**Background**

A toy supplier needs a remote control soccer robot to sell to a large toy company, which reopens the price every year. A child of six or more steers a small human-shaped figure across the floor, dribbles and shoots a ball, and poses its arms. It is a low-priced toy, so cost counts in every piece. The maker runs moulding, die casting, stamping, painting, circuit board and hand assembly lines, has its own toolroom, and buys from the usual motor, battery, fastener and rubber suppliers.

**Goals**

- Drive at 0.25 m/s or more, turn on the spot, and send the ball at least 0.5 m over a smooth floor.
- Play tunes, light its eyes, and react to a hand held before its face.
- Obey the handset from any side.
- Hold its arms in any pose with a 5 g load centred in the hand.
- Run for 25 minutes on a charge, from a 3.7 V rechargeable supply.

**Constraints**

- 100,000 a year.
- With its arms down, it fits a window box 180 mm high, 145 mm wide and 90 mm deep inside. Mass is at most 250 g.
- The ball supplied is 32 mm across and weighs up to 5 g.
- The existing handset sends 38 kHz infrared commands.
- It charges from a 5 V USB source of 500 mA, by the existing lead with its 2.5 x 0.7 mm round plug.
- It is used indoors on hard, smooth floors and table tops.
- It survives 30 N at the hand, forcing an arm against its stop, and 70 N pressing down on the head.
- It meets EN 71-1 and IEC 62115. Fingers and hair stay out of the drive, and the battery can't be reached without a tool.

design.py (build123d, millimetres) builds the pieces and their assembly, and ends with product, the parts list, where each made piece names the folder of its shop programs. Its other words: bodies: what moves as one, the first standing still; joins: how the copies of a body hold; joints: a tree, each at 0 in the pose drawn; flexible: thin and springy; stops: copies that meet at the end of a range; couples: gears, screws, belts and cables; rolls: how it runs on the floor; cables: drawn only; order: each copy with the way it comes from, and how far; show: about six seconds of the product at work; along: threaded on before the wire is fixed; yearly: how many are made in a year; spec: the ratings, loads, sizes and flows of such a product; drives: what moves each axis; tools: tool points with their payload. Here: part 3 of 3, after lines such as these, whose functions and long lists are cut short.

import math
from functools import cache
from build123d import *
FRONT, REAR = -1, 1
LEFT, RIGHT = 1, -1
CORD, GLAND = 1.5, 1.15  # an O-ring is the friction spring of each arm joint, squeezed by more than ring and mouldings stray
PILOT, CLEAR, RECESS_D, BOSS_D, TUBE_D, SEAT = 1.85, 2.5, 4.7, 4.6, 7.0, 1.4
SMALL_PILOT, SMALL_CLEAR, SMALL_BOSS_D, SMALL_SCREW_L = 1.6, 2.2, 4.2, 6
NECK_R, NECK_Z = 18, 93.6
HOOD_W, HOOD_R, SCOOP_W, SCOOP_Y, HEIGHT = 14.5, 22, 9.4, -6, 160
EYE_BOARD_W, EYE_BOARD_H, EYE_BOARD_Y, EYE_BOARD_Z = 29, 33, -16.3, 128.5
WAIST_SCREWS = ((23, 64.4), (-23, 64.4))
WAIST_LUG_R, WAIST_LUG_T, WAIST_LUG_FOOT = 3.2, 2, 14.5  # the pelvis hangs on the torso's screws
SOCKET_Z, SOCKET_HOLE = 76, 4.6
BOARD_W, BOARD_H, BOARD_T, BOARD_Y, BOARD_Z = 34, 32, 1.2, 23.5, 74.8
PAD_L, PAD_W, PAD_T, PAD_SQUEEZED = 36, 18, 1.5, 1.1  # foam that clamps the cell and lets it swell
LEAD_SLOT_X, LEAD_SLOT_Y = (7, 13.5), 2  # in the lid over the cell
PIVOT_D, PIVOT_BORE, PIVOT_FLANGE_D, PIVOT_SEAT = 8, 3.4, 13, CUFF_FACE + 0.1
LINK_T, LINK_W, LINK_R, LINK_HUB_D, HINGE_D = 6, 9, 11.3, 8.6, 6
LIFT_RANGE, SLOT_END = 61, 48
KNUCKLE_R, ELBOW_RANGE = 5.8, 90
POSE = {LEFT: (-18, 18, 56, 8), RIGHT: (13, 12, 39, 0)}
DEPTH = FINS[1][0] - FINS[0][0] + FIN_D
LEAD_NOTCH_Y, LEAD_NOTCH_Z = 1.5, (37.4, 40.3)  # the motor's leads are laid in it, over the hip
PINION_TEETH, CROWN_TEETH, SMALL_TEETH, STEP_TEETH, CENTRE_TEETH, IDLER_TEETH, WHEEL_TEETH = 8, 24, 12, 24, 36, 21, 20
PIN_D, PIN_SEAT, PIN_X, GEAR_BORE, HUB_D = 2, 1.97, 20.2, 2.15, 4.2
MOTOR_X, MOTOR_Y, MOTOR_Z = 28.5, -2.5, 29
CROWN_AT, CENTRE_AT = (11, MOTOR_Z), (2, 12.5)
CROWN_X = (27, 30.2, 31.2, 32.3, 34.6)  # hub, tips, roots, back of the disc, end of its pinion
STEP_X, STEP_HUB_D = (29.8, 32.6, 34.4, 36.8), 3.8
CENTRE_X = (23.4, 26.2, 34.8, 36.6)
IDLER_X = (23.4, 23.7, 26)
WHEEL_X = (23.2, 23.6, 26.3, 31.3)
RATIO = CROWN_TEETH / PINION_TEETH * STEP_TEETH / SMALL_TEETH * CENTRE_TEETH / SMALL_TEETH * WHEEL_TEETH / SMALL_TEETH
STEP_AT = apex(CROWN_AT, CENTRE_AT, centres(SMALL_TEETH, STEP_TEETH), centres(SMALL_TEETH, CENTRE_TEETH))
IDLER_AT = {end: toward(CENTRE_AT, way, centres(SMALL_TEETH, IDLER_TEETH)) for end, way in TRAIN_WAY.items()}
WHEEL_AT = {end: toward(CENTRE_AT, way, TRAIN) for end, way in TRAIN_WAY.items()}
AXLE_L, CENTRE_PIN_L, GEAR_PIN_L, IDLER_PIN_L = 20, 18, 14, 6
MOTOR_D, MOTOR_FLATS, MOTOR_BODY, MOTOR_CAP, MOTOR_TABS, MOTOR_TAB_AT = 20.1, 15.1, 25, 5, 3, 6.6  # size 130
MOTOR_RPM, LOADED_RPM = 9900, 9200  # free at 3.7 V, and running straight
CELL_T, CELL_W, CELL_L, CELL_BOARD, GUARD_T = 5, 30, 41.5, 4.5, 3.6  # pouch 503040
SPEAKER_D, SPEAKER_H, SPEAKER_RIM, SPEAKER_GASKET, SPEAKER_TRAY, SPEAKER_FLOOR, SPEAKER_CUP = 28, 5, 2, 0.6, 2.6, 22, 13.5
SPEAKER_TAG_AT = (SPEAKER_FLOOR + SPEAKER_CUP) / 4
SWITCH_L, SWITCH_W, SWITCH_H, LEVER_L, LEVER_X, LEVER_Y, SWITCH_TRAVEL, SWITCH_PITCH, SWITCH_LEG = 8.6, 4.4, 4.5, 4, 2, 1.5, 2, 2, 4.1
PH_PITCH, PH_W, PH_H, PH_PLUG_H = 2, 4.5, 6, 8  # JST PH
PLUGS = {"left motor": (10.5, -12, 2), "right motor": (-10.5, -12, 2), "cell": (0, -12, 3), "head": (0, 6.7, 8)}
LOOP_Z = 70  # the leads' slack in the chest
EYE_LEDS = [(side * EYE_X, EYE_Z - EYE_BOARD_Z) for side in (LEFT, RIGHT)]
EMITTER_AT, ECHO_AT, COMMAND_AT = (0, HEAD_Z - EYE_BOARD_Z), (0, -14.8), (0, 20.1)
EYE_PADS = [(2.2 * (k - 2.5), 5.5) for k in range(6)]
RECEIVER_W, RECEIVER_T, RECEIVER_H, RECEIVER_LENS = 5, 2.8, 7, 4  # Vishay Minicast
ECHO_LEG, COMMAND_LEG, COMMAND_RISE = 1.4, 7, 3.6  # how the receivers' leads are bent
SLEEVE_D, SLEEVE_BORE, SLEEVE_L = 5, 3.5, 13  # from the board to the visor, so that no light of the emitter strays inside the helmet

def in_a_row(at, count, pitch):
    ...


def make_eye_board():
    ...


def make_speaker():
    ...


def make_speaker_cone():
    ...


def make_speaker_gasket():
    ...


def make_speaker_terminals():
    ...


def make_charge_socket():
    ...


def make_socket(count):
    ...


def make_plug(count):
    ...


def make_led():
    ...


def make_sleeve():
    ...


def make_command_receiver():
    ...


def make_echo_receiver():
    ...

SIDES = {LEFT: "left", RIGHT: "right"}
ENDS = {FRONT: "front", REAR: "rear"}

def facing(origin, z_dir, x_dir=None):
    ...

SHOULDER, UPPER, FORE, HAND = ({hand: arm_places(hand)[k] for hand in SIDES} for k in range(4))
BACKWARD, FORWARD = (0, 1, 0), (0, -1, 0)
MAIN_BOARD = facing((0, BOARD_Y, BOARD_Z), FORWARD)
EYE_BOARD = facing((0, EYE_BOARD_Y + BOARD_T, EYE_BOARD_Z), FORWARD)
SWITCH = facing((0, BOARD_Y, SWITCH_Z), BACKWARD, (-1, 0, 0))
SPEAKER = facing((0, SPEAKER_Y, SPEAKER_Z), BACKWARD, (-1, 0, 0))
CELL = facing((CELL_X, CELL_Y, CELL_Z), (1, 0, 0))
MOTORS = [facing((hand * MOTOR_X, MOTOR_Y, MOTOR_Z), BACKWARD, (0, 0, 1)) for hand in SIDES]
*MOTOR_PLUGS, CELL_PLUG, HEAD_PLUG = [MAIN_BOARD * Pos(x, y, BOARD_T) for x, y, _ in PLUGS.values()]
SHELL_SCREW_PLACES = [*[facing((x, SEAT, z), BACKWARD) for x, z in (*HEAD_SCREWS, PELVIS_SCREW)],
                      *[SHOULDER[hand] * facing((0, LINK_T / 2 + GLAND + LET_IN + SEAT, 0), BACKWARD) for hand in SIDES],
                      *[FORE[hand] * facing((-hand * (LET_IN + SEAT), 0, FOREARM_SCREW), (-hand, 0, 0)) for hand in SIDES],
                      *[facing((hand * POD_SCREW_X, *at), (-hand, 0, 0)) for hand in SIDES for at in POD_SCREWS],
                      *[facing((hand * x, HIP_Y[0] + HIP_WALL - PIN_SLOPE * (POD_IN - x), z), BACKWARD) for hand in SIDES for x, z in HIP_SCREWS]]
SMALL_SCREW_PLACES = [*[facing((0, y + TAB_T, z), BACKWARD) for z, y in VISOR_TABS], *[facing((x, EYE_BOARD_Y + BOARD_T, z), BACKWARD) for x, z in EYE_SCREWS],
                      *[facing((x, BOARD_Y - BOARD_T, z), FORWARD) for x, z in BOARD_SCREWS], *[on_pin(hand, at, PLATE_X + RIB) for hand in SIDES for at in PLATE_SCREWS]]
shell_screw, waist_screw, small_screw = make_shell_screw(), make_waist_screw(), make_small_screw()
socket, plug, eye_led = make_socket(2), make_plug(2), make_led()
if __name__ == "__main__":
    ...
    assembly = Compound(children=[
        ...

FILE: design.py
        facing((0, BOARD_Y, SOCKET_Z), BACKWARD) * make_charge_socket(),  # Charge socket-1
        *[place * socket for place in MOTOR_PLUGS],  # Lead socket
        *[place * plug for place in MOTOR_PLUGS],  # Lead plug
        CELL_PLUG * make_socket(PLUGS["cell"][2]),  # Cell socket-1
        CELL_PLUG * make_plug(PLUGS["cell"][2]),  # Cell plug-1
        HEAD_PLUG * make_socket(PLUGS["head"][2]),  # Head socket-1
        HEAD_PLUG * make_plug(PLUGS["head"][2]),  # Head plug-1
        EYE_BOARD * make_eye_board(),  # Eye board-1
        *[EYE_BOARD * Pos(*at, BOARD_T) * eye_led for at in EYE_LEDS],  # Eye LED
        EYE_BOARD * Pos(*EMITTER_AT, BOARD_T) * make_led(),  # Gesture emitter-1
        EYE_BOARD * Pos(*EMITTER_AT, BOARD_T) * make_sleeve(),  # Emitter sleeve-1
        EYE_BOARD * Pos(*ECHO_AT) * Pos(0, ECHO_LEG, BOARD_T + RECEIVER_T / 2) * make_echo_receiver(),  # Gesture receiver-1
        Pos(0, EYE_BOARD_Y + BOARD_T + COMMAND_LEG, EYE_BOARD_Z + COMMAND_AT[1] + COMMAND_RISE) * make_command_receiver(),  # Infrared receiver-1
        SPEAKER * make_speaker(),  # Speaker-1
        SPEAKER * make_speaker_cone(),  # Speaker cone-1
        SPEAKER * make_speaker_gasket(),  # Speaker gasket-1
        SPEAKER * make_speaker_terminals(),  # Speaker terminals-1
        *[place * shell_screw for place in SHELL_SCREW_PLACES],  # Shell screw
        *[facing((x, WAIST_LUG_T + SEAT, z), BACKWARD) * waist_screw for x, z in WAIST_SCREWS],  # Waist screw
        *[place * small_screw for place in SMALL_SCREW_PLACES],  # Small screw
    ])


# ---- The product ----

BLUE, WHITE, BLACK, SMOKED = "#12a0dc plastic", "#f4f4f6 plastic", "#141416 plastic", "#1c1018 plastic"
GEAR_WHITE, GEAR_CREAM = "#f0f0ec plastic", "#e6dcc0 plastic"
MOULDED = {
    ("ABS", BLUE): ["Chest", "Back shell", "Helmet front", "Helmet rear", "Left knee cover", "Right knee cover"],
    ("ABS", WHITE): ["Pelvis front", "Pelvis rear", *[f"{side} {piece}" for side in ("Left", "Right") for piece in
                                                      ("shoulder front", "shoulder rear", "forearm outer", "forearm inner", "pod inner", "pod outer", "gear plate")]],
    ("ABS", BLACK): ["Ear", "Hand"],
    ("ABS", "#d8202a plastic"): ["Switch knob"],
    ("PC", SMOKED): ["Visor", "Crown insert"],
    ("acetal (POM)", BLACK): ["Upper arm"],
    ("acetal (POM)", GEAR_WHITE): ["Shoulder pivot", "Motor pinion", "Step gear", "Idler gear"],
    ("PA6", GEAR_CREAM): ["Crown gear", "Centre gear", "Wheel"],
    ("TPE", "#4a35a8 rubber"): ["Tyre"],
}
MOTOR_NAME = f"small brushed DC motor 130, 3.7 V, {MOTOR_RPM} rpm, 0.86 A stalled, knurled shaft"
CELL_NAME = "lithium polymer pouch cell 503040, 3.7 V, 600 mAh, protected, with a 10k thermistor, three leads"
SPEAKER_NAME = "small loudspeaker 28 x 5, 8 ohm, 0.5 W"
SWITCH_NAME = "slide switch SPDT, 8.6 x 4.4, 2 mm travel, lever 4"


def made(name, material, finish):
    return {"folder": name.lower().replace(" ", "_"), "material": material, "finish": finish}


def bought(name, material, finish, grams):
    return {"bought": name, "material": material, "finish": finish, "grams": grams}


def copies(name, *numbers):
    return [f"{name}-{n}" for n in numbers]


def put(names, way=None, travel=30):
    return {"put": [names] if isinstance(names, str) else names, **({"from": list(way), "travel": travel} if way else {})}


def group(name, *steps):
    return {"group": name, "steps": list(steps)}


def point(place, at=(0, 0, 0)):
    return [round(v, 3) for v in (place * Pos(*at)).position]


def heading(place, way):
    return [round(v, 6) for v in (place * Pos(*way)).position - place.position]


def hinge(name, on, place, axis, **more):
    return {"name": name, "type": "hinge", "on": on, "moves": name, "at": point(place), "axis": heading(place, axis), **more}


def arm(hand, n):
    side, (_, lift, elbow, _) = SIDES[hand], POSE[hand]
    front, rear, outer, inner = (f"{side.title()} {piece}-1" for piece in ("shoulder front", "shoulder rear", "forearm outer", "forearm inner"))
    pivot, link, fist, hinge_screw, forearm_screw = f"Shoulder pivot-{n}", f"Upper arm-{n}", f"Hand-{n}", f"Shell screw-{4 + n}", f"Shell screw-{6 + n}"
    swing_ring, lift_ring, elbow_ring, wrist_ring = f"Pivot friction ring-{n}", *copies("Hinge friction ring", 3 * n - 2, 3 * n - 1, 3 * n)
    inward, back = heading(FORE[hand], (-hand, 0, 0)), heading(SHOULDER[hand], BACKWARD)
    return {
        "bodies": {f"{side} shoulder": [pivot, front, rear, hinge_screw, swing_ring, lift_ring], f"{side} lift": [link],
                   f"{side} elbow": [outer, inner, forearm_screw, elbow_ring], f"{side} wrist": [fist, wrist_ring]},
        # The shoulder has no stop: it swings all round once the arm is lifted clear of the ear and the knee.
        "joints": [hinge(f"{side} shoulder", "frame", SHOULDER[hand], (-1, 0, 0), holds_by=[swing_ring, "Chest-1"], after={f"{side} lift": LIFT_RANGE - lift - 15}),
                   hinge(f"{side} lift", f"{side} shoulder", UPPER[hand], (0, -hand, 0), range=[-lift, LIFT_RANGE - lift], holds_by=[lift_ring, link]),
                   hinge(f"{side} elbow", f"{side} lift", FORE[hand], (-1, 0, 0), range=[-elbow, ELBOW_RANGE - elbow], holds_by=[elbow_ring, link]),
                   hinge(f"{side} wrist", f"{side} elbow", HAND[hand], (0, 0, hand), holds_by=[wrist_ring, outer])],
        "stops": [{"joint": f"{side} lift", "at": at - lift, "between": [link, front]} for at in (0, LIFT_RANGE)]
                 + [{"joint": f"{side} elbow", "at": at - elbow, "between": [outer, link]} for at in (0, ELBOW_RANGE)],
        "order": [group(f"{side} hand", put(fist), put(wrist_ring, heading(FORE[hand], (0, 0, 1)), 10)),
                  group(f"{side} pivot", put(pivot), put(swing_ring, heading(SHOULDER[hand], (-hand, 0, 0)), 10)),
                  group(f"{side} forearm half", put(inner), put(elbow_ring, heading(FORE[hand], (hand, 0, 0)), 15)),
                  group(f"{side} arm", put(outer), put(link, inward), put(f"@{side} hand", inward), put(f"@{side} forearm half", inward), put(forearm_screw, inward),
                        put(front, heading(SHOULDER[hand], FORWARD)), put(lift_ring, back), put(f"@{side} pivot", back), put(rear, back), put(hinge_screw, back))],
    }


def pod_drive(hand, n):
    side, out, both = SIDES[hand], (hand, 0, 0), (2 * n - 1, 2 * n)
    inner, outer, knee, plate = (f"{side.title()} {piece}-1" for piece in ("pod inner", "pod outer", "knee cover", "gear plate"))
    motor, shaft, pinion, crown, step, centre = (f"{piece}-{n}" for piece in ("Motor", "Motor shaft", "Motor pinion", "Crown gear", "Step gear", "Centre gear"))
    idlers, wheels, tyres = (copies(piece, *both) for piece in ("Idler gear", "Wheel", "Tyre"))
    pins = [*copies("Gear pin", *both), f"Centre pin-{n}", *copies("Idler pin", *both), *copies("Axle pin", *both)]
    # From the driven wheel back along the train: joint, pin, stations from the inner end, copies
    train = [("front wheel", WHEEL_AT[FRONT], WHEEL_X, [wheels[0], tyres[0]]), ("front idler", IDLER_AT[FRONT], IDLER_X, [idlers[0]]),
             ("centre gear", CENTRE_AT, CENTRE_X, [centre]), ("rear idler", IDLER_AT[REAR], IDLER_X, [idlers[1]]), ("rear wheel", WHEEL_AT[REAR], WHEEL_X, [wheels[1], tyres[1]]),
             ("step gear", STEP_AT, STEP_X, [step]), ("crown gear", CROWN_AT, CROWN_X, [crown])]
    bodies = {f"{side} {name}": members for name, _, _, members in train} | {f"{side} motor": [pinion, shaft]}
    meshes = [("front idler", "front wheel", -WHEEL_TEETH / IDLER_TEETH), ("centre gear", "front idler", -IDLER_TEETH / SMALL_TEETH),
              ("rear idler", "centre gear", -SMALL_TEETH / IDLER_TEETH), ("rear wheel", "rear idler", -IDLER_TEETH / WHEEL_TEETH),
              ("step gear", "centre gear", -CENTRE_TEETH / SMALL_TEETH), ("crown gear", "step gear", -STEP_TEETH / SMALL_TEETH),
              ("motor", "crown gear", hand * CROWN_TEETH / PINION_TEETH)]
    return {
        "bodies": bodies,
        "joins": [[pinion, shaft, "press"], *[[tyre, wheel, "press"] for tyre, wheel in zip(tyres, wheels)], *[[pin, inner, "press"] for pin in pins]],
        "joints": [*[hinge(f"{side} {name}", "frame", Pos(hand * x[0], *at), (1, 0, 0)) for name, at, x, _ in train], hinge(f"{side} motor", "frame", MOTORS[n - 1], (0, 0, 1))],
        "couples": [{"follows": f"{side} {a}", "drive": f"{side} {b}", "ratio": ratio, "between": [bodies[f"{side} {a}"][0], bodies[f"{side} {b}"][0]]} for a, b, ratio in meshes],
        "drives": [{"joint": f"{side} front wheel", "by": [motor, shaft], "rated": 0.008, "peak": 0.021, "speed": LOADED_RPM * 6 / RATIO}],
        "order": [group(f"{side} motor", put([motor, shaft]), put(pinion, BACKWARD, 10)),
                  *[group(f"{side} {end} wheel", put(wheel), put(tyre, out, 10)) for end, wheel, tyre in zip(ENDS.values(), wheels, tyres)],
                  group(f"{side} pod", put(inner), put(pins, out), put(idlers, out), *[put(f"@{side} {unit}", out) for unit in ("front wheel", "rear wheel", "motor")],
                        put(crown, out), put(step, out), put(centre, out), put(plate, out), put(copies("Small screw", 2 * n + 5, 2 * n + 6), out),
                        put(knee, (0, 0, 1), 40), put(outer, out), put(copies("Shell screw", 2 * n + 7, 2 * n + 8), (-hand, 0, 0)))],
    }


def lead(colour, d, *points):
    """A wire in the frame from terminal to terminal, round its corners on a radius of 3.3 diameters."""
    path = [Vector(p) for p in points]
    ways = [(b - a).normalized() for a, b in zip(path, path[1:])]
    through = [(path[0], ways[0])]
    for corner, before, after in zip(path[1:], ways, ways[1:]):
        half = math.radians(before.get_angle(after) / 2)
        cut, inside = 3.3 * d * math.tan(half), (after - before).normalized() * 3.3 * d * (1 / math.cos(half) - 1)
        through += [(corner - before * cut, before), (corner + inside, (before + after).normalized()), (corner + after * cut, after)]
    through.append((path[-1], ways[-1]))
    return {"d": d, "finish": f"{colour} pvc", "through": [["frame", [round(v, 2) for v in p], [round(v, 3) for v in way]] for p, way in through]}


def into_plug(name, k):
    x, y, count = PLUGS[name]
    at = in_a_row((x, y), count, PH_PITCH)[k]
    return [point(MAIN_BOARD, (*at, BOARD_T + PH_PLUG_H + out)) for out in (7, 0)]


def motor_leads(hand):
    """Over the can, in the notches over the hip and up through the lid, with a loop to handle the plug by."""
    tags, over, notch = MOTOR_Y - MOTOR_BODY - MOTOR_TABS + 1, MOTOR_Z + 12, sum(LEAD_NOTCH_Z) / 2
    upper = [(MOTOR_X - 0.5, tags, MOTOR_Z + MOTOR_TAB_AT), (26.5, tags, over), (26.5, 0.6, notch + 1.2)]
    lower = [(MOTOR_X - 0.5, tags, MOTOR_Z - MOTOR_TAB_AT), (24.4, tags, 26.5), (24.4, tags, over), (25.2, -0.6, notch + 1)]
    wires = []
    for colour, way, k in (("red", upper, hand == LEFT), ("black", lower, hand != LEFT)):
        plug = into_plug(f"{SIDES[hand]} motor", k)
        x, beside = abs(plug[0][0]), way[-1][1]
        loop = [(x, beside, notch - 1), (x, beside, LOOP_Z + 3), (x, plug[0][1], LOOP_Z + 3)]
        wires.append(lead(colour, 1, *[(hand * a, b, c) for a, b, c in way + loop], *plug))
    return wires

def cell_leads():
    """Plus, minus and thermistor, from the protection board round to the lid's left slot."""
    wires, x = [], LEAD_SLOT_X[0] + 0.9
    for k, colour in enumerate(("red", "black", "yellow")):
        start, plug, y = point(CELL, ((CELL_L - CELL_BOARD) / 2, PAD_W / 2 + 1.2 + 1.3 * k, (CELL_T + GUARD_T) / 2)), into_plug("cell", k), 1.2 * (k - 1)
        wires.append(lead(colour, 1, start, (x, *start[1:]), (x, y, start[2]), (x, y, LOOP_Z), (*plug[0][:2], LOOP_Z), *plug))
    return wires


def head_leads():
    """With a loop in the chest, and up the neck on both sides of its screw."""
    wires, count = [], PLUGS["head"][2]
    for k, colour in enumerate(("blue", "red", "black", "yellow", "green", "orange", "purple", "white")):
        off = k - (count - 1) / 2
        s = math.copysign(1, off)
        neck_way = [(PH_PITCH * off, 5, LOOP_Z + 3), *[(s * 5.5, 1.2 * abs(off) - 6, z) for z in (LOOP_Z + 3, NECK_Z + 14)]]
        if k in (0, count - 1):
            end = [point(SPEAKER, (-s * 1.4, -SPEAKER_TAG_AT, -SPEAKER_TRAY - 1.1 - out)) for out in (5, 0)]
        else:
            end = [point(EYE_BOARD, (*EYE_PADS[k - 1], -out)) for out in (6, 0)]
        wires.append(lead(colour, 0.8, *into_plug("head", k)[::-1], *neck_way, *end))
    return wires


UNITS = [unit(hand, n) for unit in (pod_drive, arm) for n, hand in enumerate(SIDES, 1)]


def gathered(key):
    return [item for unit in UNITS for item in unit.get(key, [])]


SOCKETS, LEAD_PLUGS = ([*copies(f"Lead {half}", 1, 2), f"Cell {half}-1", f"Head {half}-1"] for half in ("socket", "plug"))
LAMPS = [*copies("Eye LED", 1, 2), "Gesture emitter-1"]
UNDER_CROWN = [[0, 9, 0], [0, 16, -10.3], [0, 30, 0]]  # the eye board's way out: its receiver dips under the crown's rear edge

product = {
    "name": "Infrared soccer toy robot",
    "yearly": 100000,
    "pieces": {
        **{name: made(name, *stock) for stock, names in MOULDED.items() for name in names},
        **{name: made(name, "FR4", "green") for name in ("Main board", "Eye board")},
        "Motor": bought(MOTOR_NAME, "steel", "zinc steel", 16.6),
        "Motor shaft": bought(MOTOR_NAME, "steel", "steel", 0.27),
        "Cell": bought(CELL_NAME, "foil pouch, lithium polymer", "silver foil", 12),
        "Cell protection board": bought(CELL_NAME, "circuit board under polyimide tape", "yellow tape", 0.75),
        "Foam tape": bought(f"self-adhesive foam tape {PAD_L} x {PAD_W} x {PAD_T}", "foam", "black", 0.1),
        "Speaker": bought(SPEAKER_NAME, "zinc steel", "zinc steel", 5.2),
        "Speaker cone": bought(SPEAKER_NAME, "paper or polyester film", "black", 0.16) | {"flexible": True},
        "Speaker gasket": bought(SPEAKER_NAME, "grey board", "grey", 0.08),
        "Speaker terminals": bought(SPEAKER_NAME, "epoxy board with solder pads", "green", 0.03),
        "Switch": bought(SWITCH_NAME, "zinc steel", "zinc steel", 0.37),
        "Switch lever": bought(SWITCH_NAME, "pom", "black plastic", 0.04),
        "Charge socket": bought("DC barrel socket 2.5 x 0.7, upright, for boards, 12 V 1 A", "PA6", "black plastic", 0.4),
        "Lead socket": bought("JST PH header B2B-PH-K, 2 A", "PA6", "white plastic", 0.12),
        "Lead plug": bought("JST PH plug PHR-2, 2 A", "PA6", "white plastic", 0.1),
        "Cell socket": bought("JST PH header B3B-PH-K, 2 A", "PA6", "white plastic", 0.17),
        "Cell plug": bought("JST PH plug PHR-3, 2 A", "PA6", "white plastic", 0.14),
        "Head socket": bought("JST PH header B8B-PH-K, 2 A", "PA6", "white plastic", 0.4),
        "Head plug": bought("JST PH plug PHR-8, 2 A", "PA6", "white plastic", 0.34),
        "Eye LED": {"bought": "LED 3", "finish": "red"},
        "Gesture emitter": bought("LED 3 mm, 940 nm, 20 mA, 0.03 W", "epoxy", "clear", 0.1),
        "Emitter sleeve": bought(f"black silicone tube {SLEEVE_BORE} x {SLEEVE_D}, {SLEEVE_L} long", "silicone", "black rubber", 0.15),
        "Gesture receiver": bought("infrared reflex receiver TSSP58038, 38 kHz, 2.5 to 5.5 V", "epoxy", "black plastic", 0.3),
        "Infrared receiver": bought("infrared receiver TSOP38238, 38 kHz, 2.5 to 5.5 V", "epoxy", "black plastic", 0.3),
        **{name: bought(f"steel gear pin {PIN_D} x {length}, knurled at one end", "steel", "nickel steel", round(0.025 * length, 2))
           for name, length in (("Axle pin", AXLE_L), ("Centre pin", CENTRE_PIN_L), ("Gear pin", GEAR_PIN_L), ("Idler pin", IDLER_PIN_L))},
        **{name: {"bought": f"ORING {inside}x{CORD}"} for name, inside in (("Pivot friction ring", PIVOT_D), ("Hinge friction ring", HINGE_D))},
        **{name: {"bought": f"TAPPING {size}"} for name, size in (("Shell screw", "2.3x8"), ("Waist screw", "2.3x12"), ("Small screw", f"2x{SMALL_SCREW_L}"))},
    },
    "bodies": {"frame": ["Pelvis front-1"], "switch": ["Switch lever-1", "Switch knob-1"], **{name: members for unit in UNITS for name, members in unit["bodies"].items()}},
    "joins": [*gathered("joins"), ["Cell protection board-1", "Cell-1", "solder"], ["Foam tape-1", "Cell-1", "glue"], ["Chest-1", "Back shell-1", "snap"],
              ["Speaker gasket-1", "Helmet rear-1", "glue"], *[[part, "Main board-1", "solder"] for part in ("Switch-1", "Charge socket-1", *SOCKETS)],
              *[[part, "Eye board-1", "solder"] for part in (*LAMPS, "Infrared receiver-1", "Gesture receiver-1")], ["Emitter sleeve-1", "Gesture emitter-1", "press"],
              *[[plug, socket, "press"] for plug, socket in zip(LEAD_PLUGS, SOCKETS)]],
    "joints": [*gathered("joints"), {"name": "switch", "type": "slide", "on": "frame", "moves": "switch", "at": point(SWITCH), "axis": [-1, 0, 0], "range": [0, SWITCH_TRAVEL]}],
    "stops": [*gathered("stops"), *[{"joint": "switch", "at": at, "between": ["Switch lever-1", "Switch-1"]} for at in (0, SWITCH_TRAVEL)]],
    "couples": gathered("couples"),
    "drives": gathered("drives"),
    "rolls": {"along": list(FORWARD), "wheels": [[f"{side} {end} wheel", f"Tyre-{n}"] for n, (side, end) in enumerate(((s, e) for s in SIDES.values() for e in ENDS.values()), 1)],
              "driven_by": "left front wheel"},
    "tools": [{"on": f"Hand-{n}", "at": point(HAND[hand]), "payload_kg": 0.005} for n, hand in enumerate(SIDES, 1)],
    # Electrics
    # Cell rail: one protected LiPo cell, 3.7 V, 600 mAh, with a thermistor, on three leads to BT1, whose plug fits no other socket; 0.5 A running, 1.4 A with both motors stalled; its protection board cuts off on a short or a flat cell.
    # Charge rail: 5 V, 0.27 A from a USB lead at the round socket, through D1 against a reversed plug, to the charger U1, which bears 30 V, shuts off over 6.6 V and watches the thermistor. With the switch off, the eyes glow until the cell is full.
    # Switched rail: the slide switch gates Q1 in the cell's plus lead; off, it cuts both drives and all else but the charger. With the charge lead plugged in, Q3 puts the motor driver to sleep.
    # Left and right motor: the two bridges of U3 (4 A peak), two 1 mm leads each from J3 and J4 (2 A), over the hips. The shunts R6 and R7 limit each to 0.9 A,
    # and the controller U2 reads them: it cuts a motor that draws over 0.45 A for half a second (0.33 A rated, 0.7 A stalled).
    # Speaker: the bridged output of the voice chip U4, two leads from the ends of J5.
    # Eye board: six leads from J5 through the neck: plus, ground, eyes, gesture emitter, command receiver in the crown, gesture receiver behind the visor.
    # The drives have no brakes or encoders; U2 stops them when the commands cease.
    "cables": [*motor_leads(LEFT), *motor_leads(RIGHT), *cell_leads(), *head_leads()],
    # Every lead comes with its plug and is laid in an open notch before the shell closes. The plugs go in from the front, before the chest is put on.
    "order": [
        *gathered("order"),
        group("eye board", put("Eye board-1"), put([*LAMPS, "Gesture receiver-1"], FORWARD, 10), put("Emitter sleeve-1", FORWARD, 10), put("Infrared receiver-1", BACKWARD, 10)),
        group("back of the head", put("Helmet rear-1"), put(["Speaker-1", "Speaker cone-1", "Speaker gasket-1", "Speaker terminals-1"], FORWARD)),
        group("head", put("Helmet front-1"), put("Visor-1", BACKWARD, 40), put(copies("Small screw", 1, 2), BACKWARD), put([*copies("Ear", 1, 2), "Crown insert-1"], BACKWARD),
              {"put": ["@eye board"], "path": UNDER_CROWN}, put(copies("Small screw", 3, 4), BACKWARD), put("@back of the head", BACKWARD, 40), put(copies("Shell screw", 1, 2, 3), BACKWARD, 40)),
        group("main board", put("Main board-1"), put(["Switch-1", "Switch lever-1"], BACKWARD, 10), put("Charge socket-1", BACKWARD, 10), put(SOCKETS, FORWARD, 10)),
        group("cell", put(["Cell-1", "Cell protection board-1"]), put("Foam tape-1", (1, 0, 0), 5)),
        group("pelvis", put("Pelvis front-1"), put("@left pod", BACKWARD, 60), put("@right pod", BACKWARD, 60), put(copies("Shell screw", 13, 14, 15, 16), BACKWARD),
              put("@cell", BACKWARD, 45), put("Pelvis rear-1", BACKWARD, 60), put("Shell screw-4", BACKWARD)),
        put("Back shell-1"), put("Switch knob-1", FORWARD, 40), put("@main board", FORWARD, 40), put(copies("Small screw", 5, 6), FORWARD),
        put("@pelvis", FORWARD, 60), put("@head", FORWARD, 60), put("@left arm", FORWARD, 70), put("@right arm", FORWARD, 70), put(LEAD_PLUGS, FORWARD, 10),
        put("Chest-1", FORWARD, 70), put(copies("Waist screw", 1, 2), BACKWARD),
    ],
    "show": [{"move": {"switch": SWITCH_TRAVEL}, "seconds": 0.4}, {"light": True, "seconds": 0.4},
             {"move": {"left shoulder": 130, "right shoulder": 60, "left lift": 20, "right lift": 30, "left elbow": -45, "right elbow": 40, "left wrist": 90, "right wrist": 90}, "seconds": 1.5},
             {"move": {"left front wheel": -360, "right front wheel": -360}, "seconds": 1.2},
             {"move": {"left front wheel": 720, "right front wheel": 720}, "seconds": 1.2},
             {"move": {f"{side} {joint}": 0 for side in SIDES.values() for joint in ("front wheel", "shoulder", "lift", "elbow", "wrist")}, "seconds": 1.5}],
    "spec": {"size": [None, DEPTH, HEIGHT], "grams": 190, "volts": 3.7, "run_hours": 0.42,
             # A child forces an arm against its stop, or leans on the head.
             "loads": [*[{"joint": f"left {joint}", "newtons": 30} for joint in ("lift", "elbow")], {"on": "Helmet front-1", "newtons": 70, "way": [0, 0, -1]}]},
}
